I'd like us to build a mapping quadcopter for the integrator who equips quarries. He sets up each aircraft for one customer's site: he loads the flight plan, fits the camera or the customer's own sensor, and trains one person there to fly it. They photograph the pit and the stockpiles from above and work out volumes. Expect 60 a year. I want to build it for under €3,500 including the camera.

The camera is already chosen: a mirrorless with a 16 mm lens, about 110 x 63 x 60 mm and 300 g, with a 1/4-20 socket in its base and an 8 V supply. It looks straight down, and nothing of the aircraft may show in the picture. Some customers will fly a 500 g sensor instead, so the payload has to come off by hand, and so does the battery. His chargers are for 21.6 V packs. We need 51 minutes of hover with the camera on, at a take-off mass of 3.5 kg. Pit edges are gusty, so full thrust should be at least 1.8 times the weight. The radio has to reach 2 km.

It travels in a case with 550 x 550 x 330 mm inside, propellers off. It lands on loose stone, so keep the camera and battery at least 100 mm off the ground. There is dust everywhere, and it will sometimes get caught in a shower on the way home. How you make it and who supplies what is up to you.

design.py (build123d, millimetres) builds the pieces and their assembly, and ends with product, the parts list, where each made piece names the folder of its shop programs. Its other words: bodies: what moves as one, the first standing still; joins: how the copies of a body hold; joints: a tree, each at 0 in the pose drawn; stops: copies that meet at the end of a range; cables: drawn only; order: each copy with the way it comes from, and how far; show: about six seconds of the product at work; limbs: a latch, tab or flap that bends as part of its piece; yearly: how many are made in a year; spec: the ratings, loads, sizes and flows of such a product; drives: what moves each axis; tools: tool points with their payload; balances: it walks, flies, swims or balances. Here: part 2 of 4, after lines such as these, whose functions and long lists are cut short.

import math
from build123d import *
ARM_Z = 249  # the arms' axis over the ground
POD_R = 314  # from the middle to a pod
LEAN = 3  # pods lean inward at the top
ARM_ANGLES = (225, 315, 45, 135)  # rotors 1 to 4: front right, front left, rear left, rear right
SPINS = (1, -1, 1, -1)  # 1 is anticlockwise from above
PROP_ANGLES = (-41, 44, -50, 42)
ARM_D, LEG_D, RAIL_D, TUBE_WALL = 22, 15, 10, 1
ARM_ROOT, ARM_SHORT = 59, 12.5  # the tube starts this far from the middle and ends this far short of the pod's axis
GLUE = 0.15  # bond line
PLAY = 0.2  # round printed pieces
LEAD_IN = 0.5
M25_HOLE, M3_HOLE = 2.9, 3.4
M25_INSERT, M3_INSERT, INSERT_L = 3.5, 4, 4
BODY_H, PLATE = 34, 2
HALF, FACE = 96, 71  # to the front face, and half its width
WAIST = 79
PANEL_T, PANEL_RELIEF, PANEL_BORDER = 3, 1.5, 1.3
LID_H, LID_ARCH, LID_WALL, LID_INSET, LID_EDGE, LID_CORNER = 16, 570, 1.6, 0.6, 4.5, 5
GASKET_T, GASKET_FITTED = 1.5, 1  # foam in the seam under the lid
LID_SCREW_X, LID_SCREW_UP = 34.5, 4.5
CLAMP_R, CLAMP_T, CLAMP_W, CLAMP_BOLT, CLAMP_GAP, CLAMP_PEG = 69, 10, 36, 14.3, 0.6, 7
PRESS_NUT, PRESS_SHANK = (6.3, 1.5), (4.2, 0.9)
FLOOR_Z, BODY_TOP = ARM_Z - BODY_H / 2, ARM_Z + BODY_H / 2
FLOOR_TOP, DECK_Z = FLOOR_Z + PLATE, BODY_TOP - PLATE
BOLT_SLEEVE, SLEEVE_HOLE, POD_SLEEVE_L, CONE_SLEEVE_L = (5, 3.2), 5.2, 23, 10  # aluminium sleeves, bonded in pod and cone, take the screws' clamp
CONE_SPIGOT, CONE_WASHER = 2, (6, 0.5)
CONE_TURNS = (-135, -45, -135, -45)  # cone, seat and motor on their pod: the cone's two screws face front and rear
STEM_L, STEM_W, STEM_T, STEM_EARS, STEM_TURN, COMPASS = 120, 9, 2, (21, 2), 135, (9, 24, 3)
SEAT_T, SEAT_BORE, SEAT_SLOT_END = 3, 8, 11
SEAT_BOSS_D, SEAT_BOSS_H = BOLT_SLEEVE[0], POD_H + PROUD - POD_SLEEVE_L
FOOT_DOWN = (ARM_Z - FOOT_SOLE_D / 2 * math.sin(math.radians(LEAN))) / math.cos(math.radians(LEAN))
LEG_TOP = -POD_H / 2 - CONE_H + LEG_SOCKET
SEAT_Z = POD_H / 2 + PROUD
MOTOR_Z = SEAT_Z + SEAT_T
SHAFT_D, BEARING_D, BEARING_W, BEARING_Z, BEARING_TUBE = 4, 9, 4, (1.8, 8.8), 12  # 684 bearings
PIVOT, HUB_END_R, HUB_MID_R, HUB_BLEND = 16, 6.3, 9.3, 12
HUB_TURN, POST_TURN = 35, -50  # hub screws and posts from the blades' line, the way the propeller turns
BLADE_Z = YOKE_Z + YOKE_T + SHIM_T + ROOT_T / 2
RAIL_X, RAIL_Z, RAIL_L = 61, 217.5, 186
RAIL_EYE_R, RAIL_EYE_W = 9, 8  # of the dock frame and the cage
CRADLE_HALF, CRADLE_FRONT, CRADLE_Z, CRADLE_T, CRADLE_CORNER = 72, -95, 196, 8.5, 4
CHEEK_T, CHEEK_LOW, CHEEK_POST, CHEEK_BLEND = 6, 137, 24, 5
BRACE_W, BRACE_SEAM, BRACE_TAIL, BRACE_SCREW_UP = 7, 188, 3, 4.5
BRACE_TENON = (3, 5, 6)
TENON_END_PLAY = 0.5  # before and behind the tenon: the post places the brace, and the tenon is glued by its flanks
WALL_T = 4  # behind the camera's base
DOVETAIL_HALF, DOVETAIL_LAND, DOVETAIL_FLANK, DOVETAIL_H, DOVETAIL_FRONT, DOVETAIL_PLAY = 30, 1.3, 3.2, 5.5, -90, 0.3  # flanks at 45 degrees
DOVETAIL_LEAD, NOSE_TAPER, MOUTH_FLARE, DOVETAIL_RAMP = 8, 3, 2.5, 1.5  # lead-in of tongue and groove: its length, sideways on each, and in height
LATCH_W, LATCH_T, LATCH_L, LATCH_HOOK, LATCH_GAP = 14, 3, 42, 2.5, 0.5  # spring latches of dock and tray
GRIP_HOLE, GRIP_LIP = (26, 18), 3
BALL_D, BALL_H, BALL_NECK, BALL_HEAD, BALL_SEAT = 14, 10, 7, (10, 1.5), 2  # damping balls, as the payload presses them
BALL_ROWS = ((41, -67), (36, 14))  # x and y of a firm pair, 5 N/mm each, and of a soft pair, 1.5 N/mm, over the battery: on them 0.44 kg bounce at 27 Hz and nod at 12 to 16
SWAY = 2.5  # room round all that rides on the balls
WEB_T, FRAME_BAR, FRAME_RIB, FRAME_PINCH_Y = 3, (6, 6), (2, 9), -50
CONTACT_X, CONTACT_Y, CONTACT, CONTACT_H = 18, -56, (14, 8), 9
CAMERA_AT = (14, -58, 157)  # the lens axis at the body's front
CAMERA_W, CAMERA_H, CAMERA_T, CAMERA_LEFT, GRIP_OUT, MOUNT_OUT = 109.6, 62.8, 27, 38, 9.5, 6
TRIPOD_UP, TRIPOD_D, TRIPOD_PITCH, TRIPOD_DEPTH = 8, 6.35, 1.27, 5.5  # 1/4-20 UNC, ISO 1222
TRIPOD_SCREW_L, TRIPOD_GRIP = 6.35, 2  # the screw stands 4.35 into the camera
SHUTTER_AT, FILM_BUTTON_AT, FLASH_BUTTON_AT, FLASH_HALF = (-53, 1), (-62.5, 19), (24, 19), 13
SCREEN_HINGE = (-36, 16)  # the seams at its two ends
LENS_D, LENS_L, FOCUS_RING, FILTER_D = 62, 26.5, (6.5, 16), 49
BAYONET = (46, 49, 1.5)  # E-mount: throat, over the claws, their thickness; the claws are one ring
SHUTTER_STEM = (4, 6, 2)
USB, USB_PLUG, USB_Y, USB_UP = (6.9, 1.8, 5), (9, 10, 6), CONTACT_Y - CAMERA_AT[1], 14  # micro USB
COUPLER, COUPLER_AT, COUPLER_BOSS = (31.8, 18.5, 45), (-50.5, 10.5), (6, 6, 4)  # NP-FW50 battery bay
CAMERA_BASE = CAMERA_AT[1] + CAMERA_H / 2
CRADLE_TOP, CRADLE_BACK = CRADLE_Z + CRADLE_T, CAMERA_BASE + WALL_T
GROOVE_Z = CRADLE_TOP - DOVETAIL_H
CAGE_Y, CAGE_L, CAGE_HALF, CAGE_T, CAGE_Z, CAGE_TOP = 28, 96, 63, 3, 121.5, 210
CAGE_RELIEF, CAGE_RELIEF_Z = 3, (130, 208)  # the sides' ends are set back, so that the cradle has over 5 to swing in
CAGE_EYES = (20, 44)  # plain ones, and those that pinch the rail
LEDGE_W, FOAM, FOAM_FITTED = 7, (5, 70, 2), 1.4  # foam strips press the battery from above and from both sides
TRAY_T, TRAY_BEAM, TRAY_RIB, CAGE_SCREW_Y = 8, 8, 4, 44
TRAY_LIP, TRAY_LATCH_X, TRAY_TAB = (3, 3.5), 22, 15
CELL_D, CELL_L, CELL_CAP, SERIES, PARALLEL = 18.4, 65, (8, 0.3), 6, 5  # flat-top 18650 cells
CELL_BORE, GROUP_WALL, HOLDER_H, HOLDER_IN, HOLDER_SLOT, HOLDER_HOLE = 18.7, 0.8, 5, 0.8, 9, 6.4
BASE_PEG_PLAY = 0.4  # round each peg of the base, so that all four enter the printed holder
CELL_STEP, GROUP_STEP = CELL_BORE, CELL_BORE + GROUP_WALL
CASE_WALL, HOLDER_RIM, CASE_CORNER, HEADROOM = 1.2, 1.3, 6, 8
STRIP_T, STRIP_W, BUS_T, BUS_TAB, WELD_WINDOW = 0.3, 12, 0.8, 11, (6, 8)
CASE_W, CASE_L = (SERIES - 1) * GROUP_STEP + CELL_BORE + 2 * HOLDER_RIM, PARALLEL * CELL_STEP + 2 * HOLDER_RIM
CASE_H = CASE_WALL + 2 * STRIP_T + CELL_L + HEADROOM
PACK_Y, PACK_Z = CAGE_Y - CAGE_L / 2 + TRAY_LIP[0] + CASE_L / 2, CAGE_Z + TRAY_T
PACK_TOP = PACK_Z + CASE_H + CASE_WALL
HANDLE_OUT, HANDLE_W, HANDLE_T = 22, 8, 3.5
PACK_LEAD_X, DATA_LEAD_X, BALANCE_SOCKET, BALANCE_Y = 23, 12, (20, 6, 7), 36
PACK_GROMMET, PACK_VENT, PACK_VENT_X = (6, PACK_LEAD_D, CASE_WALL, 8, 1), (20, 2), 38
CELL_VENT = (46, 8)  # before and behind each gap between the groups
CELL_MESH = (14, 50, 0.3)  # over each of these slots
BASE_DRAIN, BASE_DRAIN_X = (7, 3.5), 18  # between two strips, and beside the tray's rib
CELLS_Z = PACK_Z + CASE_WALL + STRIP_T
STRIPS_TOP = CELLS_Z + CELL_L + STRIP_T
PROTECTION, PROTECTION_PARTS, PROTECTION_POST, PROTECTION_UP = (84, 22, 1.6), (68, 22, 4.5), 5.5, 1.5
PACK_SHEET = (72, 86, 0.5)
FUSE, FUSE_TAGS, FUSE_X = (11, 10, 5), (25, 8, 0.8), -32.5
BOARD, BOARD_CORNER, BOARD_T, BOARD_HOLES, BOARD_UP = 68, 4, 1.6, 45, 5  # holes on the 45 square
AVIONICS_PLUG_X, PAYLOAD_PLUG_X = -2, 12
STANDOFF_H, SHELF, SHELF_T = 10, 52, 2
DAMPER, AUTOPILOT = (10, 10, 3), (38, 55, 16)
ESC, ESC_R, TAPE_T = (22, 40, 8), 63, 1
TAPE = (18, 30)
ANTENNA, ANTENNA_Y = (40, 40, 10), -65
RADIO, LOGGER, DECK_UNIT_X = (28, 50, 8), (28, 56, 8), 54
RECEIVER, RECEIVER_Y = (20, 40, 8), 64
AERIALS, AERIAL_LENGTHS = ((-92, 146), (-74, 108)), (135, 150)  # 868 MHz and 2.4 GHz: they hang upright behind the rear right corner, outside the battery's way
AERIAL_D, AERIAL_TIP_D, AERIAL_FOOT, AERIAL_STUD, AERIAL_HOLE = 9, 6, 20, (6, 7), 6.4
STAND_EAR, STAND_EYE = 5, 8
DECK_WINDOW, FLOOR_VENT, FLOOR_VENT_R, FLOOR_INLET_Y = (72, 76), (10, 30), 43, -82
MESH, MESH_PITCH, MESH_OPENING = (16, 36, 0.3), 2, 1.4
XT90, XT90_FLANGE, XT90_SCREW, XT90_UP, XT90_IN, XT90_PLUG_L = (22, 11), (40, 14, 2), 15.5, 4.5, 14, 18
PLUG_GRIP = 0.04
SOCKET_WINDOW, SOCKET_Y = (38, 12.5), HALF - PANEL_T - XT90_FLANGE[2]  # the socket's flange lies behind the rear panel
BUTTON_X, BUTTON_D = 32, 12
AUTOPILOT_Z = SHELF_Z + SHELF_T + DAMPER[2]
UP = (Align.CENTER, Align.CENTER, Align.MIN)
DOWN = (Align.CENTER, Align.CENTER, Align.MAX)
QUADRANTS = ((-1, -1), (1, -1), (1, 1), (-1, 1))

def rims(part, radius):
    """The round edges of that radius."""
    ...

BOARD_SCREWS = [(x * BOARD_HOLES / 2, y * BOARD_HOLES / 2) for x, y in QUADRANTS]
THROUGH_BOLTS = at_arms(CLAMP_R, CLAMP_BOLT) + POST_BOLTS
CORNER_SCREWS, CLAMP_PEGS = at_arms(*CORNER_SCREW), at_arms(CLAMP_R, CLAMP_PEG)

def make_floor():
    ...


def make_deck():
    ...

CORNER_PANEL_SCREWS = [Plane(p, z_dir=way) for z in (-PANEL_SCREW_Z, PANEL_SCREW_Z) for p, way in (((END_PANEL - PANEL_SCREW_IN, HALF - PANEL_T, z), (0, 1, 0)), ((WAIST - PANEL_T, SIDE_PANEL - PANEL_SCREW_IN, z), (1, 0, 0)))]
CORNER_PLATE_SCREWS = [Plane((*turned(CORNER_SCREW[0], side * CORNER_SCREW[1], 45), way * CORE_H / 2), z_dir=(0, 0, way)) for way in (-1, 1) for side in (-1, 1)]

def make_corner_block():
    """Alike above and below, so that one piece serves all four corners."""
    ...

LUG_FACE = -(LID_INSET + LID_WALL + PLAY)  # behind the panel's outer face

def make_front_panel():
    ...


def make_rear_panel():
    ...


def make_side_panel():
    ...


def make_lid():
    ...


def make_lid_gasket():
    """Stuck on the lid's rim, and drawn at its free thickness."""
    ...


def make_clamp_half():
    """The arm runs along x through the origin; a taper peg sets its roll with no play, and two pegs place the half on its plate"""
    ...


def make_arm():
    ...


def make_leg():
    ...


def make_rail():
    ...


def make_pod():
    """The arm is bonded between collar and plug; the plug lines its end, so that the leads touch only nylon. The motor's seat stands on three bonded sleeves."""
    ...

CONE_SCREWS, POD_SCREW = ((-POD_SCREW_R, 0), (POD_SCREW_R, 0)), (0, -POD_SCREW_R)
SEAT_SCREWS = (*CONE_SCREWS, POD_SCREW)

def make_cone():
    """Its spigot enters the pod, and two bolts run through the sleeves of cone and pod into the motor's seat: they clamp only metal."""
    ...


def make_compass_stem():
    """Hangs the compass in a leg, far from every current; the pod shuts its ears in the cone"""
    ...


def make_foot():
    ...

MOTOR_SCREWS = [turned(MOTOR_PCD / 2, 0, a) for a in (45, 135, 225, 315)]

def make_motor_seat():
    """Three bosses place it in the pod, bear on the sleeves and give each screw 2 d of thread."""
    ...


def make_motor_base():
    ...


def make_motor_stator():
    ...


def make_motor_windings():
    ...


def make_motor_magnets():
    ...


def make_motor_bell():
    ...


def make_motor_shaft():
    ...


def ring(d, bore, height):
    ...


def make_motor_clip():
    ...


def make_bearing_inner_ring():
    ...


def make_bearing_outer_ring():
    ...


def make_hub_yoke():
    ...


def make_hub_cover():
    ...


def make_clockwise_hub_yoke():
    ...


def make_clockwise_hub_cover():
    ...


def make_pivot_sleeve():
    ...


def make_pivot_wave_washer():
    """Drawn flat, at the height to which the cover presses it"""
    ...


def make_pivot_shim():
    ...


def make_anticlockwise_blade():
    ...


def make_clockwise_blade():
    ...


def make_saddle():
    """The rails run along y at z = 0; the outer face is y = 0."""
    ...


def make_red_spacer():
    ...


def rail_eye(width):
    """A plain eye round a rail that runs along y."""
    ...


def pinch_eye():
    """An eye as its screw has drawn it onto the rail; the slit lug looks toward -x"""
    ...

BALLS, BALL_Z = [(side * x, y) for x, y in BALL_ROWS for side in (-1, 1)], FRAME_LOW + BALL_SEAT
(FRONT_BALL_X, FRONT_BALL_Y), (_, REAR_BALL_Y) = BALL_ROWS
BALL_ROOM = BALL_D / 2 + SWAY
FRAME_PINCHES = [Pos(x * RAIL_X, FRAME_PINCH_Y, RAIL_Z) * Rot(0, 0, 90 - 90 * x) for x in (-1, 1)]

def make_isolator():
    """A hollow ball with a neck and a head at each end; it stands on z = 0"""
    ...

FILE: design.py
def dovetail(play, wider=0):
    """The groove's section, or with play all round the tongue's."""
    half, land = DOVETAIL_HALF - play + wider, GROOVE_Z + DOVETAIL_LAND - play * math.tan(math.radians(22.5))
    side = [(half, GROOVE_Z + play), (half, land), (half - DOVETAIL_FLANK, land + DOVETAIL_FLANK), (half - DOVETAIL_FLANK, CRADLE_TOP)]
    return side + [(-x, z) for x, z in reversed(side)]


DOCK_LOW, DOCK_TOP = GROOVE_Z + DOVETAIL_PLAY, BALL_Z + BALL_H + BALL_SEAT
GRIP_BACK = CRADLE_FRONT + GRIP_LIP + GRIP_HOLE[1]
HOOK_Y = GRIP_BACK - LATCH_GAP
DOCK_LATCH_ROOT, DOCK_LATCH_NOSE = HOOK_Y + LATCH_L, HOOK_Y - 10


def make_dock():
    """Rides on the four damping balls, and would land on their shelves if one tore; two ribs carry its rear arm. Its latch drops into the cradle's grip hole, where a fingertip lifts it"""
    web, arms, hook = DOVETAIL_HALF - DOVETAIL_PLAY - DOVETAIL_FLANK, DOCK_TOP - BALL_SEAT, GROOVE_Z - LATCH_HOOK
    with BuildPart() as dock:
        for y, wider in ((DOVETAIL_FRONT, -NOSE_TAPER), (DOVETAIL_FRONT + DOVETAIL_LEAD, 0), (CRADLE_BACK, 0)):
            with BuildSketch(Plane.XZ.offset(-y)):
                Polygon(*dovetail(DOVETAIL_PLAY, wider), align=None)
        loft(ruled=True)
        with BuildSketch(Plane.YZ):
            Polygon((DOVETAIL_FRONT, DOCK_LOW), (DOVETAIL_FRONT + DOVETAIL_LEAD, DOCK_LOW), (DOVETAIL_FRONT, DOCK_LOW + DOVETAIL_RAMP), align=None)
        extrude(amount=DOVETAIL_HALF, both=True, mode=Mode.SUBTRACT)
        with BuildSketch(Plane.XZ.offset(-FRONT_BALL_Y)):
            Polygon((-web, CRADLE_TOP), (web, CRADLE_TOP), (web, BALL_Z + SWAY), (FRONT_BALL_X - BALL_ROOM, arms), (BALL_ROOM - FRONT_BALL_X, arms), (-web, BALL_Z + SWAY), align=None)
            with Locations((0, (CRADLE_TOP + arms) / 2 + 1)):
                SlotOverall(32, 9, mode=Mode.SUBTRACT)
        extrude(amount=WEB_T / 2, both=True)
        with BuildSketch(*[Plane.YZ.offset(side * (web - WEB_T / 2)) for side in (-1, 1)]):
            Polygon((FRONT_BALL_Y, CRADLE_TOP), (CRADLE_BACK, CRADLE_TOP), (CRADLE_BACK + 5, BALL_Z), (REAR_BALL_Y + BALL_D / 2, arms - 3), (REAR_BALL_Y + BALL_D / 2, DOCK_TOP), (FRONT_BALL_Y, DOCK_TOP), align=None)
            with Locations(((FRONT_BALL_Y + CRADLE_BACK) / 2, BALL_Z + BALL_H / 2)):
                SlotOverall(30, 7, mode=Mode.SUBTRACT)
        extrude(amount=WEB_T / 2, both=True)
        with BuildSketch(Plane.XY.offset(arms)):
            for x, y in BALL_ROWS:
                with Locations((0, y)):
                    SlotCenterToCenter(2 * x, BALL_D)
            with Locations(*BALLS):
                Circle(BALL_NECK / 2, mode=Mode.SUBTRACT)
        extrude(amount=BALL_SEAT)
        with Locations((0, DOCK_LATCH_ROOT, DOCK_LOW)):  # its roof keeps the latch from being bent too far
            Box(LATCH_W + 2, DOCK_LATCH_ROOT - DOVETAIL_FRONT, LATCH_T + LATCH_HOOK + 0.7, align=(Align.CENTER, Align.MAX, Align.MIN), mode=Mode.SUBTRACT)
        with BuildSketch(Plane.YZ):
            Polygon((DOCK_LATCH_ROOT, DOCK_LOW), (DOCK_LATCH_ROOT, DOCK_LOW + LATCH_T), (DOCK_LATCH_NOSE, DOCK_LOW + LATCH_T), (DOCK_LATCH_NOSE, DOCK_LOW + 1), (HOOK_Y - 4, hook), (HOOK_Y, hook), (HOOK_Y, DOCK_LOW), align=None)
        extrude(amount=LATCH_W / 2, both=True)
        with Locations((CONTACT_X, CONTACT_Y, DOCK_LOW)):
            Box(CONTACT[0] + 2 * GLUE, CONTACT[1] + 2 * GLUE, CONTACT_H, align=UP, mode=Mode.SUBTRACT)
    return dock.part


# The cheeks from the side: each brace runs down at 45 degrees from under the plate to the foot of its post
BRACE_FRONT, POST_FRONT = CRADLE_FRONT + CRADLE_CORNER, CRADLE_BACK - CHEEK_POST
BRACE_XS = (CHEEK_T / 2 - CRADLE_HALF, CRADLE_HALF - CHEEK_T / 2)


def on_brace(z, depth=0):
    """The point at that height, so deep behind the brace's outer face."""
    return BRACE_FRONT + BRACE_SEAM - z + depth * math.sqrt(2), z


def at_post(depth):
    return POST_FRONT, on_brace(0, depth)[0] - POST_FRONT


BRACE_SCREWS = [Plane((x, *on_brace(CHEEK_LOW + BRACE_SCREW_UP)), z_dir=(0, -1, -1)).location for x in BRACE_XS]
TENON_Y = on_brace(BRACE_SEAM, BRACE_W / 2)[0]


def make_brace():
    with BuildPart() as brace:
        with BuildSketch(Plane.YZ):
            Polygon(on_brace(BRACE_SEAM), on_brace(CHEEK_LOW), on_brace(CHEEK_LOW, BRACE_TAIL), at_post(BRACE_TAIL), at_post(BRACE_W), on_brace(BRACE_SEAM, BRACE_W), align=None)
        extrude(amount=CHEEK_T / 2, both=True)
        with Locations((0, TENON_Y, BRACE_SEAM)):
            Box(*BRACE_TENON, align=UP)
        chamfer(brace.edges().group_by(Axis.Z)[-1], LEAD_IN)
        with Locations(Pos(-BRACE_XS[0], 0, 0) * BRACE_SCREWS[0]):
            Hole(M25_HOLE / 2, BRACE_TAIL)
    return brace.part


def make_cradle():
    lens_x, tripod_z, stub = CAMERA_AT[0], CAMERA_AT[2] + TRIPOD_UP, on_brace(BRACE_SEAM, BRACE_W)[0]
    cheek_in, mouth = CRADLE_HALF - CHEEK_T, CRADLE_BACK - DOVETAIL_LEAD
    with BuildPart() as cradle:
        with BuildSketch(Plane.XY.offset(CRADLE_Z)) as plate:
            with Locations((0, CRADLE_FRONT)):
                Rectangle(2 * CRADLE_HALF, CRADLE_BACK - CRADLE_FRONT, align=(Align.CENTER, Align.MIN))
            chamfer(plate.vertices().group_by(Axis.Y)[0], CRADLE_CORNER)
            with Locations(*[(side * (DOVETAIL_HALF + cheek_in) / 2, (CRADLE_FRONT + CRADLE_BACK) / 2 + 2) for side in (-1, 1)]):
                RectangleRounded(cheek_in - DOVETAIL_HALF - 8, CRADLE_BACK - CRADLE_FRONT - 18, 5, mode=Mode.SUBTRACT)
            with Locations((CONTACT_X, CONTACT_Y)):
                Rectangle(CONTACT[0] + 2 * GLUE, CONTACT[1] + 2 * GLUE, mode=Mode.SUBTRACT)
            with Locations((0, GRIP_BACK)):  # one fingertip lifts the latch here and draws the cradle off in line with its dovetail
                RectangleRounded(*GRIP_HOLE, 3, align=(Align.CENTER, Align.MAX), mode=Mode.SUBTRACT)
        extrude(amount=CRADLE_T)
        with BuildSketch(*[Plane.YZ.offset(x) for x in BRACE_XS]):
            Polygon((POST_FRONT, CRADLE_Z), at_post(BRACE_TAIL), on_brace(CHEEK_LOW, BRACE_TAIL), (CRADLE_BACK, CHEEK_LOW), (CRADLE_BACK, CRADLE_Z), align=None)
        extrude(amount=CHEEK_T / 2, both=True)
        with BuildSketch(Plane.XZ.offset(-stub)):
            Polygon((CRADLE_HALF, CRADLE_Z), (cheek_in - CHEEK_BLEND, CRADLE_Z), (cheek_in, CRADLE_Z - CHEEK_BLEND), (cheek_in, BRACE_SEAM), (CRADLE_HALF, BRACE_SEAM), align=None)
            mirror(about=Plane.YZ)
        extrude(amount=stub - BRACE_FRONT, dir=(0, -1, 0))
        with Locations(*[(x, TENON_Y, BRACE_SEAM) for x in BRACE_XS]):
            Box(*(size + 2 * play for size, play in zip(BRACE_TENON, (GLUE, TENON_END_PLAY, GLUE))), align=UP, mode=Mode.SUBTRACT)
        with Locations(*[at * Pos(0, 0, -BRACE_TAIL) for at in BRACE_SCREWS]):
            Cylinder(M25_INSERT / 2, INSERT_L + 2, align=DOWN, mode=Mode.SUBTRACT)
        with BuildSketch(Plane.XZ.offset(-CAMERA_BASE)):
            with Locations((0, CHEEK_LOW)):
                Rectangle(2 * CRADLE_HALF, CRADLE_Z - CHEEK_LOW, align=(Align.CENTER, Align.MIN))
            with Locations((-33, tripod_z + 6)):  # the camera's battery bay opens here
                RectangleRounded(50, 38, 6, mode=Mode.SUBTRACT)
        extrude(amount=-WALL_T)
        with Locations((lens_x, CAMERA_BASE, CAMERA_AT[2] + CAMERA_T + PLAY)):  # lip that squares the camera
            Box(40, 4, 3, align=(Align.CENTER, Align.MAX, Align.MIN))
        with Locations(Plane((lens_x, CRADLE_BACK, tripod_z), z_dir=(0, 1, 0))):
            CounterBoreHole(3.4, 6, WALL_T - TRIPOD_GRIP, depth=WALL_T)
        for y, wider in ((DOVETAIL_FRONT, 0), (mouth, 0), (CRADLE_BACK, MOUTH_FLARE)):  # its closed end is the stop
            with BuildSketch(Plane.XZ.offset(-y)):
                Polygon(*dovetail(0, wider), align=None)
        loft(ruled=True, mode=Mode.SUBTRACT)
        with BuildSketch(Plane.YZ):  # ramp for tongue, latch and contacts
            Polygon((mouth, GROOVE_Z), (CRADLE_BACK, GROOVE_Z - DOVETAIL_RAMP), (CRADLE_BACK, GROOVE_Z), align=None)
        extrude(amount=DOVETAIL_HALF, both=True, mode=Mode.SUBTRACT)
    return cradle.part


def make_payload_socket():
    """Its four leaves are drawn as the pads press them back"""
    with BuildPart() as socket:
        add(pad(*CONTACT, CONTACT_H, 0.5))
        with GridLocations(3, 0, 4, 1):
            Box(1.5, 3, DOVETAIL_PLAY, align=DOWN)
    return socket.part


def stud(neck, head, thick):
    """A neck with a head on it, from z = 0 upward."""
    with BuildPart() as part:
        Cylinder(neck / 2, thick, align=UP)
        with Locations((0, 0, thick)):
            Cylinder(head / 2, thick, align=UP)
    return part.part


USB_PORT = Plane((CAMERA_LEFT, USB_Y, USB_UP), x_dir=(0, 1, 0), z_dir=(1, 0, 0)).location
SHUTTER = Plane((SHUTTER_AT[0], -CAMERA_H / 2 - 1.2, SHUTTER_AT[1]), z_dir=(0, -1, 0)).location
BATTERY_BAY = Plane((COUPLER_AT[0], CAMERA_H / 2, COUPLER_AT[1]), x_dir=(1, 0, 0), z_dir=(0, 1, 0)).location


def make_camera_body():
    """The lens axis is z, the top plate looks toward -y."""
    left, right, top, screen, seam = CAMERA_LEFT, CAMERA_LEFT - CAMERA_W, -CAMERA_H / 2, CAMERA_T - 4, 15
    with BuildPart() as body:
        with BuildSketch(Plane.XZ) as plan:
            Polygon((left, 0), (left, screen), (right + 7, screen), (right, screen - 7), (right, -GRIP_OUT), (right + 28, -GRIP_OUT), (right + 33, 0), align=None)
            fillet(plan.vertices().group_by(Axis.X)[0].sort_by(Axis.Y)[0], 10)
            fillet(plan.vertices().filter_by(lambda v: v.X > right + 20 or v.Y > 10), 4)
        extrude(amount=CAMERA_H / 2, both=True)
        fillet(body.edges().group_by(Axis.Y)[0], 1.2)
        with Locations((left - 2, 1.5, screen)):
            Box(84, CAMERA_H - 7, CAMERA_T - screen, align=(Align.MAX, Align.CENTER, Align.MIN))  # screen
        with Locations((0, -0.4, -MOUNT_OUT)):
            Cylinder(CAMERA_H / 2 - 0.1, screen + MOUNT_OUT - 1, align=UP)  # lens mount, which runs up into the flash
        with BuildSketch(Plane.XZ.offset(0.5 - top)):
            with Locations((-FLASH_HALF, screen), (FLASH_HALF, screen)):  # seams of the flash and of the top plate
                Rectangle(0.5, screen + MOUNT_OUT, align=(Align.CENTER, Align.MAX))
            SlotArc(Edge.make_three_point_arc((-FLASH_HALF, seam), (0, 6), (FLASH_HALF, seam)), 0.5)
            for a, b in ((right, -FLASH_HALF), (FLASH_HALF, left)):
                with Locations(((a + b) / 2, seam)):
                    Rectangle(b - a, 0.5)
            with Locations(*[(x, screen) for x in SCREEN_HINGE]):
                Rectangle(0.8, screen - seam, align=(Align.CENTER, Align.MAX))
            with Locations(FLASH_BUTTON_AT):
                SlotOverall(9, 5)
                SlotOverall(8, 4, mode=Mode.SUBTRACT)
            with Locations((-18.5, 4.5), (18.5, 4.5)):
                SlotOverall(3, 1.2)  # microphones
        extrude(amount=-1, mode=Mode.SUBTRACT)
        with Locations(Plane((SHUTTER_AT[0], top + 1, SHUTTER_AT[1]), z_dir=(0, -1, 0))):
            Cylinder(8, 2.2, align=UP)  # zoom ring
        with Locations(Plane((FILM_BUTTON_AT[0], top + 1, FILM_BUTTON_AT[1]), z_dir=(0, -1, 0))):
            Cylinder(3.8, 1.6, align=UP)  # film button, in its ring
            Cylinder(2.8, 2.1, align=UP)
        with Locations(Plane((SHUTTER_AT[0] - 6.5, top + 1, SHUTTER_AT[1] + 7), z_dir=(0, -1, 0))):
            Cylinder(2.6, 2.6, align=UP)  # on-off lever
        for x, z in ((left + 1.8, 6), (right - 1.5, 17)):  # strap eyes
            with BuildSketch(Plane((x, top + 7, z), z_dir=(0, 1, 0))):
                Circle(2.8)
                Circle(1.3, mode=Mode.SUBTRACT)
            extrude(amount=2)
        with Locations(Plane((0, -top, TRIPOD_UP), z_dir=(0, 1, 0))):
            Cylinder(TRIPOD_D / 2, TRIPOD_DEPTH, align=DOWN, mode=Mode.SUBTRACT)
        with BuildSketch(Plane(BATTERY_BAY)):
            RectangleRounded(*COUPLER[:2], 4)
        extrude(amount=-COUPLER[2], mode=Mode.SUBTRACT)
        with Locations((0, 0, -MOUNT_OUT)):
            add(stud(*BAYONET), mode=Mode.SUBTRACT)
        with Locations(USB_PORT):
            Box(*USB, align=DOWN, mode=Mode.SUBTRACT)
        with Locations(SHUTTER):
            add(stud(*SHUTTER_STEM), rotation=(180, 0, 0), mode=Mode.SUBTRACT)
    return body.part


def make_camera_plug():
    with BuildPart() as plug:
        add(pad(*USB_PLUG))
        Box(USB[0], USB[1] + PLUG_GRIP, USB[2], align=DOWN)
    return plug.part


def make_camera_coupler():
    with BuildPart() as coupler:
        with BuildSketch():
            RectangleRounded(COUPLER[0], COUPLER[1] + PLUG_GRIP, 4)
        extrude(amount=-COUPLER[2])
        add(pad(*COUPLER_BOSS))
    return coupler.part


def make_shutter_button():
    with BuildPart() as button:
        Cylinder(6.5, 0.8, align=UP)
        Cylinder(4.8, 2, align=UP)
        fillet(button.edges().sort_by(Axis.Z)[-1], 0.8)
        add(stud(*SHUTTER_STEM), rotation=(180, 0, 0))
    return button.part


def make_lens_barrel():
    r, glass, (a, b) = LENS_D / 2, FILTER_D / 2, FOCUS_RING
    with BuildPart() as lens:
        with BuildSketch(Plane.XZ):
            Polygon((0, 0), (r - 1, 0), (r, -1), (r, -a), (r - 2, -a), (r - 2, -b), (r, -b), (r, -b - 3.5), (r - 1, -b - 4), (r - 0.5, -b - 4.5), (r - 0.5, 1 - LENS_L), (r - 1.5, -LENS_L),
                    (glass, -LENS_L), (glass, 4 - LENS_L), (0, 4 - LENS_L), align=None)
        revolve(axis=Axis.Z)
        with Locations((0, 0, -b - 5)), PolarLocations(r - 0.5, 90):  # knurl of the front ring
            Box(0.6, 0.6, LENS_L - b - 5, rotation=(0, 0, 45), align=DOWN, mode=Mode.SUBTRACT)
        add(stud(*BAYONET))
    return lens.part


def make_focus_ring():
    with BuildPart() as focus:
        add(ring(LENS_D, LENS_D - 4, FOCUS_RING[1] - FOCUS_RING[0]))
        with PolarLocations(LENS_D / 2, 60):
            Box(0.8, 1, LENS_L, mode=Mode.SUBTRACT)
    return focus.part


def make_lens_glass():
    with BuildPart() as glass:
        Cylinder(FILTER_D / 2, 2, align=DOWN)
    return glass.part


def make_tripod_screw():
    with BuildPart() as screw:
        Cylinder(5.5, 1.9, align=UP)
        Cylinder(TRIPOD_D / 2, TRIPOD_SCREW_L, align=DOWN)
        with Locations((0, 0, 1.9)):
            Box(12, 1.5, 1, align=DOWN, mode=Mode.SUBTRACT)
    return screw.part


def grommet(hole, bore, panel_t, d, flange):
    """Centred on the panel."""
    with BuildPart() as part:
        with Locations((0, 0, (panel_t + flange) / 2), (0, 0, -(panel_t + flange) / 2)):
            Cylinder(d / 2, flange)
        fillet(part.edges().filter_by(GeomType.CIRCLE), 0.4 * flange)
        Cylinder(hole / 2, panel_t)
        Hole(bore / 2)
    return part.part


def make_arm_bush():
    with BuildPart() as bush:
        Cylinder(ARM_D / 2, 1.5, align=DOWN)
        Cylinder(ARM_D / 2 - TUBE_WALL + 0.2, 5, align=UP)
        Hole(7.5)
        fillet(rims(bush, 7.5), 0.7)
    return bush.part


# ---------------------------------------------------------------- battery

CAGE_SCREW_Z, LEDGE_Z = CAGE_Z + TRAY_T / 2, PACK_TOP + FOAM_FITTED
CAGE_PINCHES = [Pos(RAIL_X - CAGE_HALF, side * CAGE_EYES[1], RAIL_Z) for side in (-1, 1)]
FOAM_SEAT = CASE_W / 2 + FOAM_FITTED - CAGE_HALF
CAGE_FOAMS = [Pos(-CAGE_T - LEDGE_W + FOAM[0] / 2 + 0.5, 0, LEDGE_Z) * Rot(180, 0, 0), Pos(FOAM_SEAT, 0, PACK_TOP - FOAM[0] / 2 - 0.7) * Rot(0, -90, 0)]


def make_cage_side():
    """Its outer face is x = 0; its end eyes are clamped on the rail."""
    middle, wide, high, (low, top) = (CAGE_Z + CAGE_TOP) / 2, CAGE_L / 2 - 14, (CAGE_TOP - CAGE_Z) / 2 - 10, CAGE_RELIEF_Z
    with BuildPart() as side:
        with BuildSketch(Plane.YZ) as plate:
            edge = [(CAGE_L / 2, CAGE_Z), (CAGE_L / 2, low), (CAGE_L / 2 - CAGE_RELIEF, low + CAGE_RELIEF), (CAGE_L / 2 - CAGE_RELIEF, top - CAGE_RELIEF), (CAGE_L / 2, top), (CAGE_L / 2, CAGE_TOP)]
            Polygon(*edge, *[(-y, z) for y, z in reversed(edge)], align=None)
            fillet(plate.vertices().group_by(Axis.Y)[0], 3)
            with BuildSketch(mode=Mode.PRIVATE) as windows:
                for way in (-1, 1):
                    Polygon((0, middle + 4 * way), (-wide, middle + (high - 6) * way), (-wide, middle + high * way), (wide, middle + high * way), (wide, middle + (high - 6) * way), align=None)
                    Polygon((9 * way, middle), ((wide + 5) * way, middle - high + 11), ((wide + 5) * way, middle + high - 11), align=None)
                fillet(windows.vertices(), 2)
            add(windows.sketch, mode=Mode.SUBTRACT)
            with Locations((-CAGE_SCREW_Y, CAGE_SCREW_Z), (CAGE_SCREW_Y, CAGE_SCREW_Z)):
                Circle(M3_HOLE / 2, mode=Mode.SUBTRACT)
        extrude(amount=-CAGE_T)
        with Locations((FOAM_SEAT, 0, LEDGE_Z)):  # seat of a foam strip
            Box(CAGE_T, FOAM[1] + 2 * PLAY, 2 * FOAM[0], align=(Align.MAX, Align.CENTER, Align.MAX), mode=Mode.SUBTRACT)
        with BuildSketch(Plane.YZ.offset(-CAGE_T)):  # ledge that keeps the battery down, with a lead-in at each end
            with Locations((0, CAGE_TOP)):
                Trapezoid(CAGE_L - 6, CAGE_TOP - LEDGE_Z, 30, align=(Align.CENTER, Align.MIN), rotation=180)
        extrude(amount=-LEDGE_W)
        with Locations(*[(RAIL_X - CAGE_HALF, way * CAGE_EYES[0], RAIL_Z) for way in (-1, 1)]):
            add(rail_eye(RAIL_EYE_W))
        with Locations(*CAGE_PINCHES):
            add(pinch_eye())
    return side.part


TRAY_HALF = CAGE_HALF - CAGE_T
TRAY_INSERTS = [Plane((x * TRAY_HALF, y * CAGE_SCREW_Y, TRAY_T / 2), z_dir=(x, 0, 0)) for x, y in QUADRANTS]
TRAY_HOOK = PACK_Y + CASE_L / 2 + LATCH_GAP - CAGE_Y
TRAY_LATCH_ROOT, TRAY_LATCH_TOP = TRAY_HOOK - LATCH_L, TRAY_T - 0.3


def make_tray():
    """The battery slides to the front lip, and two latches spring up behind it; either holds it alone"""
    back, low, hook = CAGE_L / 2 - TRAY_BEAM, TRAY_LATCH_TOP - LATCH_T, TRAY_T + LATCH_HOOK
    with BuildPart() as tray:
        with BuildSketch():
            Rectangle(2 * TRAY_HALF, CAGE_L)
            with BuildSketch(mode=Mode.PRIVATE) as windows:
                Rectangle(2 * (TRAY_HALF - TRAY_RIB), 2 * back)
                with Locations((0, TRAY_LATCH_ROOT)):
                    Rectangle(2 * TRAY_HALF, TRAY_BEAM, align=(Align.CENTER, Align.MAX), mode=Mode.SUBTRACT)
                    with GridLocations(2 * TRAY_LATCH_X, 0, 2, 1):
                        Rectangle(TRAY_RIB, CAGE_L, align=(Align.CENTER, Align.MAX), mode=Mode.SUBTRACT)
                fillet(windows.vertices(), 4)
            add(windows.sketch, mode=Mode.SUBTRACT)
        extrude(amount=TRAY_T)
        chamfer(tray.edges().filter_by(Axis.X).group_by(Axis.Y)[-1].sort_by(Axis.Z)[-1], 1)
        with Locations((0, -CAGE_L / 2, TRAY_T)):
            Box(CASE_W - 2 * CASE_CORNER, *TRAY_LIP, align=(Align.CENTER, Align.MIN, Align.MIN))
        with Locations(*[(x, back, low - LATCH_HOOK - 0.7) for x in (-TRAY_LATCH_X, TRAY_LATCH_X)]):  # its floor keeps the latch from being bent too far
            Box(LATCH_W + 2, TRAY_BEAM, TRAY_T, align=(Align.CENTER, Align.MIN, Align.MIN), mode=Mode.SUBTRACT)
        with BuildSketch(Plane.YZ.offset(-TRAY_LATCH_X), Plane.YZ.offset(TRAY_LATCH_X)):
            Polygon((TRAY_LATCH_ROOT, low), (TRAY_HOOK + TRAY_TAB, low), (TRAY_HOOK + TRAY_TAB, TRAY_LATCH_TOP), (TRAY_HOOK + 7, TRAY_LATCH_TOP), (TRAY_HOOK + 2, hook), (TRAY_HOOK, hook), (TRAY_HOOK, TRAY_LATCH_TOP), (TRAY_LATCH_ROOT, TRAY_LATCH_TOP), align=None)
        extrude(amount=LATCH_W / 2, both=True)
        with Locations(*TRAY_INSERTS):
            Cylinder(M3_INSERT / 2, INSERT_L + 3, align=DOWN, mode=Mode.SUBTRACT)
    return tray.part


COLUMNS = [(k - (SERIES - 1) / 2) * GROUP_STEP for k in range(SERIES)]
ROWS = [(k - (PARALLEL - 1) / 2) * CELL_STEP for k in range(PARALLEL)]
BETWEEN_CELLS = [(x + GROUP_STEP / 2, y + CELL_STEP / 2) for x in COLUMNS[:-1] for y in ROWS[:-1]]
PROTECTION_Y, SENSE_Y = -1.5 * CELL_STEP, -CELL_STEP / 2
PACK_POSTS = [(side * 2 * GROUP_STEP, PROTECTION_Y) for side in (-1, 1)]
PACK_LEADS = (-PACK_LEAD_X, PACK_LEAD_X, DATA_LEAD_X)
BASE_PEGS = [(x * GROUP_STEP, y * CELL_STEP) for x in (-1, 1) for y in (-0.5, 1.5)]
BASE_DRAINS = [(x * BASE_DRAIN_X, -1.5 * CELL_STEP) for x in (-1, 1)]  # toward the front, where water runs in forward flight
PROTECTION_Z, BUS_TOP, PACK_LEAD_Z = STRIPS_TOP + PROTECTION_UP, STRIPS_TOP + BUS_T, STRIPS_TOP + 2.9

def make_battery_case():
    """An open sleeve with a cell holder at each end: every cell is glued in its own bore, and nylon parts the series groups. The strips are welded on before base and cap close it"""
    low, high = CELLS_Z - PACK_Z + HOLDER_IN, CELLS_Z - PACK_Z + CELL_L - HOLDER_IN
    with BuildPart() as case:
        with BuildSketch(Plane.XY.offset(CASE_WALL)):
            RectangleRounded(CASE_W, CASE_L, CASE_CORNER)
            RectangleRounded(CASE_W - 2 * CASE_WALL, CASE_L - 2 * CASE_WALL, CASE_CORNER - CASE_WALL, mode=Mode.SUBTRACT)
        extrude(amount=CASE_H - CASE_WALL)
        with BuildSketch(Plane.XY.offset(low), Plane.XY.offset(high - HOLDER_H)):
            RectangleRounded(CASE_W, CASE_L, CASE_CORNER)
            with GridLocations(GROUP_STEP, 0, SERIES, 1):
                Rectangle(HOLDER_SLOT, ROWS[-1] - ROWS[0], mode=Mode.SUBTRACT)
            for y in ROWS:
                with Locations(*[(x, y) for x in COLUMNS]):
                    Circle(CELL_BORE / 2, mode=Mode.SUBTRACT)
            with Locations(*[spot for spot in BETWEEN_CELLS if min(math.dist(spot, post) for post in PACK_POSTS) > 1]):
                Circle(HOLDER_HOLE / 2, mode=Mode.SUBTRACT)
        extrude(amount=HOLDER_H)
        with Locations(*[(x, y, PROTECTION_Z - PACK_Z) for x, y in PACK_POSTS]):
            Cylinder(PROTECTION_POST / 2, HOLDER_H, align=DOWN)
            Cylinder(0.9, 6, align=DOWN, mode=Mode.SUBTRACT)
        with BuildSketch(Plane.YZ):  # handle
            with Locations((CASE_L / 2, (low + high) / 2)):
                RectangleRounded(2 * HANDLE_OUT, high - low, 14)
                RectangleRounded(2 * (HANDLE_OUT - HANDLE_T), high - low - 2 * HOLDER_H, 12, mode=Mode.SUBTRACT)
                Rectangle(CASE_L, CASE_H, align=(Align.MIN, Align.CENTER), mode=Mode.INTERSECT)
        extrude(amount=HANDLE_W / 2, both=True)
        with BuildSketch(Plane.XZ.offset(-CASE_L / 2)):
            with Locations(*[(x, PACK_LEAD_Z - PACK_Z) for x in PACK_LEADS]):
                Circle(PACK_GROMMET[0] / 2)
        extrude(amount=CASE_WALL, mode=Mode.SUBTRACT)
        with BuildSketch(Plane.XZ):  # gas leaves above the cells, and air runs from front to rear between their groups
            with Locations((-PACK_VENT_X, CASE_H - HEADROOM / 2), (PACK_VENT_X, CASE_H - HEADROOM / 2)):
                SlotOverall(*PACK_VENT)
            with Locations((0, (low + high) / 2)), GridLocations(GROUP_STEP, 0, SERIES - 1, 1):
                SlotOverall(*CELL_VENT, rotation=90)
        extrude(amount=CASE_L / 2, both=True, mode=Mode.SUBTRACT)
    return case.part


def make_battery_base():
    with BuildPart() as base:
        add(pad(CASE_W, CASE_L, CASE_WALL, CASE_CORNER))
        chamfer(base.edges().group_by(Axis.Z)[0], 0.4)
        with Locations(*BASE_PEGS):
            Cylinder(HOLDER_HOLE / 2 - BASE_PEG_PLAY, HOLDER_H, align=UP)
        chamfer(base.edges().group_by(Axis.Z)[-1], LEAD_IN)
        with BuildSketch():
            with Locations(*BASE_DRAINS):
                SlotOverall(*BASE_DRAIN, rotation=90)
        extrude(amount=CASE_WALL, mode=Mode.SUBTRACT)
    return base.part


def make_battery_cap():
    with BuildPart() as cap:
        add(pad(CASE_W, CASE_L, CASE_WALL, CASE_CORNER))
        chamfer(cap.edges().group_by(Axis.Z)[-1], 0.4)
        with BuildSketch():  # spigot
            RectangleRounded(CASE_W - 2 * (CASE_WALL + GLUE), CASE_L - 2 * (CASE_WALL + GLUE), CASE_CORNER - CASE_WALL - GLUE)
            RectangleRounded(CASE_W - 5 * CASE_WALL, CASE_L - 5 * CASE_WALL, 3, mode=Mode.SUBTRACT)
        extrude(amount=-1)
        with Locations((0, BALANCE_Y)):
            Box(BALANCE_SOCKET[0] + 2 * GLUE, BALANCE_SOCKET[1] + 2 * GLUE, CASE_WALL, align=UP, mode=Mode.SUBTRACT)
    return cap.part


STRIP_L = ROWS[-1] - ROWS[0] + STRIP_W


def strip(columns, slit_angle):
    """Plated strip that joins one or two rows of five cells."""
    with BuildPart() as part:
        with BuildSketch():
            RectangleRounded((columns - 1) * GROUP_STEP + STRIP_W, STRIP_L, 3)
            with GridLocations(GROUP_STEP, CELL_STEP, columns, PARALLEL):  # a slit along the current, between each cell's two spot welds
                SlotOverall(5, 1, rotation=slit_angle, mode=Mode.SUBTRACT)
        extrude(amount=STRIP_T)
    return part.part


def make_series_strip():
    return strip(2, 0)


def make_end_strip():
    return strip(1, 90)


def make_bus_bar():
    """On the bench it is soldered to an end strip, and the lead or the fuse on top of its middle tab; only then is the strip welded to the cells, through the windows"""
    with BuildPart() as bar:
        with BuildSketch() as plan:
            Rectangle(STRIP_W, STRIP_L)
            Rectangle(CELL_D / 2, BUS_TAB, align=(Align.MAX, Align.CENTER))
            fillet(plan.vertices(), 1)
            with GridLocations(0, CELL_STEP, 1, PARALLEL):
                RectangleRounded(*WELD_WINDOW, 2, mode=Mode.SUBTRACT)
        extrude(amount=BUS_T)
    return bar.part


def make_cell():
    with BuildPart() as cell:
        Cylinder(CELL_D / 2, CELL_L - CELL_CAP[1], align=UP)
        chamfer(cell.edges().filter_by(GeomType.CIRCLE), 0.4)
        Cylinder(CELL_CAP[0] / 2, CELL_L, align=UP)
    return cell.part


def make_cell_insulator():
    """Five joined rings: they lie round the plus caps, between the cans' rims and the strip"""
    with BuildPart() as rings:
        with BuildSketch():
            Rectangle(HOLDER_SLOT - 1, ROWS[-1] - ROWS[0])
            with GridLocations(0, CELL_STEP, 1, PARALLEL):
                Circle(CELL_D / 2)
                Circle(CELL_CAP[0] / 2 + 1, mode=Mode.SUBTRACT)
        extrude(amount=CELL_CAP[1])
    return rings.part


def make_insulating_sheet():
    """Punched for the sense leads and thermistors"""
    with BuildPart() as sheet:
        add(pad(*PACK_SHEET))
        with Locations((-GROUP_STEP, SENSE_Y), (0, SENSE_Y), (GROUP_STEP, SENSE_Y), (0, -SENSE_Y)):
            Hole(HOLDER_HOLE / 2)
    return sheet.part


def make_protection_board():
    """It measures, balances and guards the charge; the flight current doesn't pass it"""
    with BuildPart() as board:
        add(pad(*PROTECTION))
        add(pad(*PROTECTION_PARTS))
        with Locations(*[(x, 0) for x, _ in PACK_POSTS]):
            Hole(1.2)
    return board.part


def make_battery_fuse():
    """The underside of its two tags is z = 0"""
    with BuildPart() as fuse:
        add(pad(*FUSE_TAGS))
        with Locations((0, 0, PACK_SHEET[2] - BUS_T)):
            add(pad(*FUSE))
    return fuse.part


# ---------------------------------------------------------------- electrics

def make_power_board():
    with BuildPart() as board:
        with BuildSketch():
            RectangleRounded(BOARD, BOARD, BOARD_CORNER)
        extrude(amount=BOARD_T)
        with Locations(*BOARD_SCREWS):
            Hole(1.6)
    return board.part


def make_shelf():
    with BuildPart() as shelf:
        with BuildSketch():
            RectangleRounded(SHELF, SHELF, 3.5)
            RectangleRounded(14, 30, 4, mode=Mode.SUBTRACT)
        extrude(amount=SHELF_T)
        with Locations(*BOARD_SCREWS):
            Hole(M3_HOLE / 2)
    return shelf.part


def pad(width, length, height, corner=1):
    with BuildPart() as part:
        with BuildSketch():
            RectangleRounded(width, length, corner)
        extrude(amount=height)
    return part.part


def make_tape_pad():
    return pad(*TAPE, TAPE_T)


def make_damper():
    return pad(*DAMPER)


def module(size, *sockets):
    """A cased unit; each socket is (x, y, z, width) on the side that it lies in."""
    with BuildPart() as case:
        add(pad(*size, 2.5))
        chamfer(case.edges().group_by(Axis.Z)[-1], 0.8)
        for x, y, z, width in sockets:
            with Locations((x, y, z)):
                Box(*((2, width) if abs(x) == size[0] / 2 else (width, 2)), 3.6)
    return case.part


SIGNAL_Z, DECK_LEAD_Z, ESC_SIGNAL, COMPASS_SIGNAL = AUTOPILOT_Z + 4, BODY_TOP + TAPE_T + 2.5, 11, 21
UNIT_SOCKET_Z = DECK_LEAD_Z - BODY_TOP - TAPE_T


def make_autopilot():
    x, y, low, high = AUTOPILOT[0] / 2, AUTOPILOT[1] / 2, SIGNAL_Z - AUTOPILOT_Z, DECK_LEAD_Z - AUTOPILOT_Z - 0.7
    return module(AUTOPILOT, (x, ESC_SIGNAL, low, 6), (-x, -ESC_SIGNAL, low, 6), (-ESC_SIGNAL, y, low, 6), (ESC_SIGNAL, -y, low, 6), (AVIONICS_PLUG_X, -y, low, 12), (ESC_SIGNAL, y, low, 7), (0, y, low, 7),
                  (-x, -COMPASS_SIGNAL, low, 6), (x, 0, high, 10), (-x, 0, high, 10), (0, y, high, 8), (0, -y, high, 10))


STAND_SCREWS = CORNER_SCREWS[-2:]


def make_aerial_stand():
    with BuildPart() as stand:
        with BuildSketch() as plan:
            Polygon(*reversed(STAND_SCREWS), *reversed(AERIALS), align=None)
            offset(amount=STAND_EAR)
            with Locations(*AERIALS):
                Circle(STAND_EYE)
            fillet([v for v in plan.vertices() if any(abs(math.dist((v.X, v.Y), eye) - STAND_EYE) < 0.01 for eye in AERIALS)], STAND_EAR)
        extrude(amount=PLATE)
        with Locations(*STAND_SCREWS):
            Hole(M3_HOLE / 2)
        with Locations(*AERIALS):
            Hole(AERIAL_HOLE / 2)
    return stand.part


def whip(length):
    """A sleeve dipole in a rubber sheath; its shoulder is z = 0, and its lead leaves the top of the stud."""
    r, tip, (stud, high) = AERIAL_D / 2, AERIAL_TIP_D / 2, AERIAL_STUD
    with BuildPart() as aerial:
        with BuildSketch(Plane.XZ):
            Polygon((0, -length), (tip, -length), (r, -AERIAL_FOOT), (r, 0), (stud / 2, 0), (stud / 2, high - LEAD_IN), (stud / 2 - LEAD_IN, high), (0, high), align=None)
        revolve(axis=Axis.Z)
        fillet(rims(aerial, tip).sort_by(Axis.Z)[0], tip - 1)
    return aerial.part


def make_radio_aerial():
    return whip(AERIAL_LENGTHS[0])


def make_control_aerial():
    return whip(AERIAL_LENGTHS[1])


def woven(size, vent):
    """A patch whose weave holds back drops and dust"""
    with BuildPart() as mesh:
        with BuildSketch():
            RectangleRounded(*size[:2], 3)
            with GridLocations(MESH_PITCH, MESH_PITCH, *(side // MESH_PITCH for side in vent)):
                Rectangle(MESH_OPENING, MESH_OPENING, mode=Mode.SUBTRACT)
        extrude(amount=size[2])
    return mesh.part


def make_vent_mesh():
    return woven(MESH, FLOOR_VENT)


def make_battery_mesh():
    return woven(CELL_MESH, CELL_VENT[::-1])


def make_speed_controller():
    with BuildPart() as esc:
        add(pad(*ESC, 2))
        with Locations((3, 0, ESC[2])), GridLocations(3, 0, 5, 1):  # fins of its heat sink
            Box(1.6, ESC[1] - 8, 2, align=DOWN, mode=Mode.SUBTRACT)
    return esc.part


def make_battery_socket():
    """XT90 panel socket with two signal pins; the back of its flange is z = 0."""
    with BuildPart() as socket:
        add(pad(*XT90_FLANGE, 3))
        with BuildSketch():
            RectangleRounded(*XT90, 2)
        extrude(amount=-XT90_IN)
        with Locations((0, 0, XT90_FLANGE[2])):
            Box(XT90[0] - 3, XT90[1] - 3, 10, align=DOWN, mode=Mode.SUBTRACT)
        with Locations((-XT90_SCREW, 0), (XT90_SCREW, 0)):
            Hole(M3_HOLE / 2)
    return socket.part


def make_battery_plug():
    with BuildPart() as plug:
        add(pad(*XT90, XT90_PLUG_L, 2))
        Box(XT90[0] - 3, XT90[1] - 3 + PLUG_GRIP, 9, align=DOWN)
    return plug.part


BUTTON_DEPTH, BUTTON_TAB = 23, 2.5


def make_arming_switch():
    with BuildPart() as body:
        Cylinder(BUTTON_D / 2 + 1, 1.5, align=UP)
        chamfer(body.edges().sort_by(Axis.Z)[-1], 0.8)
        Cylinder(BUTTON_D / 2, 12, align=DOWN)
        Cylinder(BUTTON_D / 2 - 1, BUTTON_DEPTH - 5, align=DOWN)
        with Locations((-BUTTON_TAB, 0), (BUTTON_TAB, 0)):
            Box(0.5, 2.2, BUTTON_DEPTH, align=DOWN)
        with Locations((0, 0, -2.6)):
            Cylinder(4.6, 9, align=UP, mode=Mode.SUBTRACT)
    return body.part


def make_arming_button():
    with BuildPart() as button:
        with Locations((0, 0, -1)):
            Cylinder(4.5, 2.8, align=UP)
        fillet(button.edges().sort_by(Axis.Z)[-1], 0.25)
    return button.part


def make_arming_switch_nut():
    with BuildPart() as nut:
        with BuildSketch(Plane.XY.offset(-2)):
            RegularPolygon(7, 6, major_radius=False)
            Circle(BUTTON_D / 2 + 0.04, mode=Mode.SUBTRACT)
        extrude(amount=-3)
    return nut.part


# ---------------------------------------------------------------- fasteners

def hexagon(flats, bore, height):
    with BuildPart() as part:
        with BuildSketch():
            RegularPolygon(flats / 2, 6, major_radius=False)
            Circle(bore / 2, mode=Mode.SUBTRACT)
        extrude(amount=height)
    return part.part


def make_press_nut():
    """Its knurled shank cuts itself into the laminate below z = 0."""
    with BuildPart() as nut:
        Cylinder(PRESS_NUT[0] / 2, PRESS_NUT[1], align=UP)
        Cylinder(PRESS_SHANK[0] / 2, PRESS_SHANK[1], align=DOWN)
        Hole(1.5)
    return nut.part


def insert(thread, d):
    with BuildPart() as part:
        Cylinder(d / 2, INSERT_L, align=DOWN)
        Hole(thread / 2)
    return part.part


HEADS = {("ISO4762", 3): (5.5, 3, 2.5), ("ISO4762", 2.5): (4.5, 2.5, 2), ("ISO7380", 3): (5.7, 1.65, 2), ("ISO7380", 2.5): (4.7, 1.4, 1.5), ("ISO10642", 3): (6.7, 0, 2)}  # across, high, key


def screw(kind, d, length):
    across, high, key = HEADS[kind, d]
    r, head = d / 2, across / 2
    with BuildPart() as part:
        with BuildSketch(Plane.XZ):
            with BuildLine():
                shank = [(0, high), (0, -length), (r - 0.3, -length), (r, 0.3 - length)]
                if kind == "ISO4762":
                    Polyline(*shank, (r, 0), (head, 0), (head, high - 0.3), (head - 0.3, high), close=True)
                elif kind == "ISO10642":
                    Polyline(*shank, (r, r - head), (head, 0), close=True)
                else:
                    Polyline((0.6 * key, high), *shank, (r, 0), (head, 0), (head, 0.25))
                    RadiusArc((head, 0.25), (0.6 * key, high), -d)
            make_face()
        revolve(axis=Axis.Z)
        with BuildSketch(Plane.XY.offset(high)):
            RegularPolygon(key / 2, 6, major_radius=False)
        extrude(amount=-0.55 * key, mode=Mode.SUBTRACT)
    return part.part


CONE_SCREW_L = 40


def make_cone_screw():
    """Its captive washer bears on z = 0."""
    with BuildPart() as part:
        Cylinder(CONE_WASHER[0] / 2, CONE_WASHER[1], align=UP)
        with Locations((0, 0, CONE_WASHER[1])):
            add(screw("ISO4762", 3, CONE_SCREW_L))
    return part.part


def make_protection_screw():
    with BuildPart() as part:
        with BuildSketch(Plane.XZ):
            Polygon((0, -6.5), (0.2, -6.5), (1.1, -4.7), (1.1, 0), (2.1, 0), (2.1, 1.1), (1.4, 1.8), (0, 1.8), align=None)
        revolve(axis=Axis.Z)
        with Locations((0, 0, 1.8)), PolarLocations(0, 2, 0, 180):
            Box(2, 0.5, 1, align=DOWN, mode=Mode.SUBTRACT)
    return part.part


# ---------------------------------------------------------------- places

FLIP = Rot(180, 0, 0)
ARMS = [Rot(0, 0, a) * Pos(0, 0, ARM_Z) for a in ARM_ANGLES]
PODS = [arm * Pos(POD_R, 0, 0) * Rot(0, -LEAN, 0) for arm in ARMS]
SEATS = [pod * Pos(0, 0, SEAT_Z) * Rot(0, 0, a) for pod, a in zip(PODS, CONE_TURNS)]
CONES = [seat * Pos(0, 0, -SEAT_BOSS_H - POD_SLEEVE_L) for seat in SEATS]
MOTORS = [seat * Pos(0, 0, SEAT_T) for seat in SEATS]
STEM = CONES[0] * Rot(0, 0, STEM_TURN)
COMPASS_PLACE = STEM * Pos(0, STEM_T / 2, COMPASS[1] / 2 + 1 - STEM_L) * Rot(-90, 0, 0)
ROTORS = [pod * Rot(0, 0, p - a) for pod, p, a in zip(PODS, PROP_ANGLES, ARM_ANGLES)]
BELLS = [rotor * Pos(0, 0, MOTOR_Z) * Rot(0, 0, spin * HUB_TURN) for rotor, spin in zip(ROTORS, SPINS)]
BLADES = [rotor * Rot(0, 0, a) * Pos(PIVOT, 0, BLADE_Z) for rotor in ROTORS for a in (0, 180)]
CORNERS = [Pos(0, 0, ARM_Z) * turn for turn in (Rot(0, 0, 180), FLIP, Rot(0, 0, 0), Rot(0, 180, 0))]
FRONT, LEFT, REAR, RIGHT = [Rot(0, 0, a) * Pos(0, -out, ARM_Z) * Rot(90, 0, 0) for a, out in ((0, HALF), (90, WAIST), (180, HALF), (270, WAIST))]
BAYS = [Rot(0, 0, a - 45) for a in ARM_ANGLES]  # each speed controller lies in the bay before its arm
LID_SCREWS = [end * Pos(x, BODY_H / 2 + LID_SCREW_UP) for end in (FRONT, REAR) for x in (-LID_SCREW_X, LID_SCREW_X)]
DECK_UNITS = [Pos(x, y, BODY_TOP) for x, y in ((0, ANTENNA_Y), (DECK_UNIT_X, 0), (-DECK_UNIT_X, 0), (0, RECEIVER_Y))]
CAMERA = Pos(*CAMERA_AT)
CAGE = Pos(0, CAGE_Y, 0)
PACK = Pos(0, PACK_Y, 0)
CAGE_SIDES = [CAGE * Rot(0, 0, a) * Pos(CAGE_HALF, 0, 0) for a in (180, 0)]
PINCHES = FRAME_PINCHES + [side * eye for side in CAGE_SIDES for eye in CAGE_PINCHES]
GROUPS = [PACK * Pos(x, 0, CELLS_Z + k % 2 * CELL_L) * Rot(k % 2 * 180, 0, 0) for k, x in enumerate(COLUMNS)]  # plus ends up and down in turn
CELL_VENTS = [PACK * Rot(0, 0, a) * Pos(x + GROUP_STEP / 2, -CASE_L / 2, CELLS_Z + CELL_L / 2) * Rot(90, 0, 0) for a in (0, 180) for x in COLUMNS[:-1]]  # five in front, then five behind
SOCKET, BUTTON = REAR * Pos(0, XT90_UP, SOCKET_Y - HALF), REAR * Pos(-BUTTON_X, 0)
AERIAL_PLACES = [Pos(x, y, FLOOR_Z - PLATE) for x, y in AERIALS]
PLATE_SCREWS = [at * hole.location * Pos(0, 0, PLATE) for at in CORNERS for hole in CORNER_PLATE_SCREWS][:-len(STAND_SCREWS)]

if __name__ == "__main__":
    corner_block, clamp_half, arm, pod, cone, leg, foot, seat = make_corner_block(), make_clamp_half(), make_arm(), make_pod(), make_cone(), make_leg(), make_foot(), make_motor_seat()
    base, stator, windings, magnets, bell, shaft, clip = make_motor_base(), make_motor_stator(), make_motor_windings(), make_motor_magnets(), make_motor_bell(), make_motor_shaft(), make_motor_clip()
    inner_ring, outer_ring = make_bearing_inner_ring(), make_bearing_outer_ring()
    yoke, cover, clockwise_yoke, clockwise_cover = make_hub_yoke(), make_hub_cover(), make_clockwise_hub_yoke(), make_clockwise_hub_cover()
    sleeve, shim, wave_washer, anticlockwise, clockwise = make_pivot_sleeve(), make_pivot_shim(), make_pivot_wave_washer(), make_anticlockwise_blade(), make_clockwise_blade()
    side_panel, saddle, rail, red_spacer, cage_side, brace = make_side_panel(), make_saddle(), make_rail(), make_red_spacer(), make_cage_side(), make_brace()
    isolator, bush, cell, cell_insulator, series_strip, end_strip, bus_bar = make_isolator(), make_arm_bush(), make_cell(), make_cell_insulator(), make_series_strip(), make_end_strip(), make_bus_bar()
    tape, damper, foam, esc, board_spacer, standoff = make_tape_pad(), make_damper(), pad(*FOAM), make_speed_controller(), hexagon(5.5, 3, BOARD_UP), hexagon(5.5, 3, STANDOFF_H)
    pod_sleeve, cone_sleeve, mesh, battery_mesh, aerial_nut = ring(*BOLT_SLEEVE, POD_SLEEVE_L), ring(*BOLT_SLEEVE, CONE_SLEEVE_L), make_vent_mesh(), make_battery_mesh(), hexagon(10, AERIAL_STUD[0], 3)
    press_nut, insert_25, insert_3, pack_grommet = make_press_nut(), insert(2.5, M25_INSERT), insert(3, M3_INSERT), grommet(*PACK_GROMMET)
    cap_3x6, cap_3x8, cap_3x12, cap_3x25, cap_3x30, cap_3x40 = (screw("ISO4762", 3, length) for length in (6, 8, 12, 25, 30, 40))
    cap_25x8, sunk_3x6, cone_screw, protection_screw = screw("ISO4762", 2.5, 8), screw("ISO10642", 3, 6), make_cone_screw(), make_protection_screw()
    button_25x6, button_25x8, button_3x6, button_3x12 = (screw("ISO7380", *size) for size in ((2.5, 6), (2.5, 8), (3, 6), (3, 12)))
    assembly = Compound(children=[
        Pos(0, 0, FLOOR_Z) * make_floor(),  # Floor-1
        Pos(0, 0, DECK_Z) * make_deck(),  # Deck-1
        Pos(0, 0, BODY_TOP) * make_lid(),  # Lid-1
        Pos(0, 0, BODY_TOP + GASKET_FITTED - GASKET_T) * make_lid_gasket(),  # Lid gasket-1
        *[at * Pos(0, 0, -LID_INSET) * button_3x6 for at in LID_SCREWS],  # Lid screw
        *[at * Pos(0, 0, LUG_FACE) * insert_3 for at in LID_SCREWS],  # Lug insert
        *[at * corner_block for at in CORNERS],  # Corner block
        *[at * hole.location * insert_3 for at in CORNERS for hole in CORNER_PLATE_SCREWS],  # Corner insert
        *[at * cap_3x6 for at in PLATE_SCREWS],  # Corner screw
        *[at * hole.location * insert_25 for at in CORNERS for hole in CORNER_PANEL_SCREWS],  # Panel insert
        *[at * hole.location * Pos(0, 0, PANEL_T) * cap_25x8 for at in CORNERS for hole in CORNER_PANEL_SCREWS],  # Panel screw
        FRONT * make_front_panel(),  # Front panel-1
        REAR * make_rear_panel(),  # Rear panel-1
        *[at * side_panel for at in (LEFT, RIGHT)],  # Side panel
        *[at * Pos(CLAMP_R, 0, 0) * Rot(a, 0, 0) * clamp_half for at in ARMS for a in (180, 0)],  # Clamp half
        *[Pos(x, y, BODY_TOP) * cap_3x40 for x, y in THROUGH_BOLTS],  # Frame bolt
        *[Pos(x, y, FLOOR_Z) * FLIP * press_nut for x, y in THROUGH_BOLTS],  # Frame nut
        *[at * Pos(ARM_ROOT, 0, 0) * arm for at in ARMS],  # Arm
        *[at * Pos(ARM_ROOT, 0, 0) * Rot(0, 90, 0) * bush for at in ARMS],  # Arm bush
        *[at * pod for at in PODS],  # Pod
        *[at * Pos(x, y) * pod_sleeve for at in CONES for x, y in SEAT_SCREWS],  # Pod sleeve
        *[at * Pos(*POD_SCREW) * FLIP * cap_3x30 for at in CONES],  # Pod screw
        *[at * cone for at in CONES],  # Leg cone
        *[at * Pos(x, y, -CONE_SLEEVE_L) * cone_sleeve for at in CONES for x, y in CONE_SCREWS],  # Cone sleeve
        *[at * Pos(x, y, -CONE_SLEEVE_L) * FLIP * cone_screw for at in CONES for x, y in CONE_SCREWS],  # Cone screw
        STEM * make_compass_stem(),  # Compass stem-1
        COMPASS_PLACE * pad(*COMPASS),  # Compass-1
        *[at * Pos(0, 0, LEG_TOP) * Rot(0, 90, 0) * leg for at in PODS],  # Leg
        *[at * Pos(0, 0, -FOOT_DOWN) * foot for at in PODS],  # Foot
        *[at * seat for at in SEATS],  # Motor seat
        *[at * Pos(x, y, 0.05) * FLIP * sunk_3x6 for at in SEATS for x, y in MOTOR_SCREWS],  # Motor screw
        *[at * base for at in MOTORS],  # Motor base
        *[at * stator for at in MOTORS],  # Motor stator
        *[at * windings for at in MOTORS],  # Motor windings
        *[at * Pos(0, 0, z) * outer_ring for at in MOTORS for z in BEARING_Z],  # Motor bearing outer ring
        *[at * Pos(0, 0, z) * inner_ring for at in BELLS for z in BEARING_Z],  # Motor bearing inner ring
        *[at * bell for at in BELLS],  # Motor bell
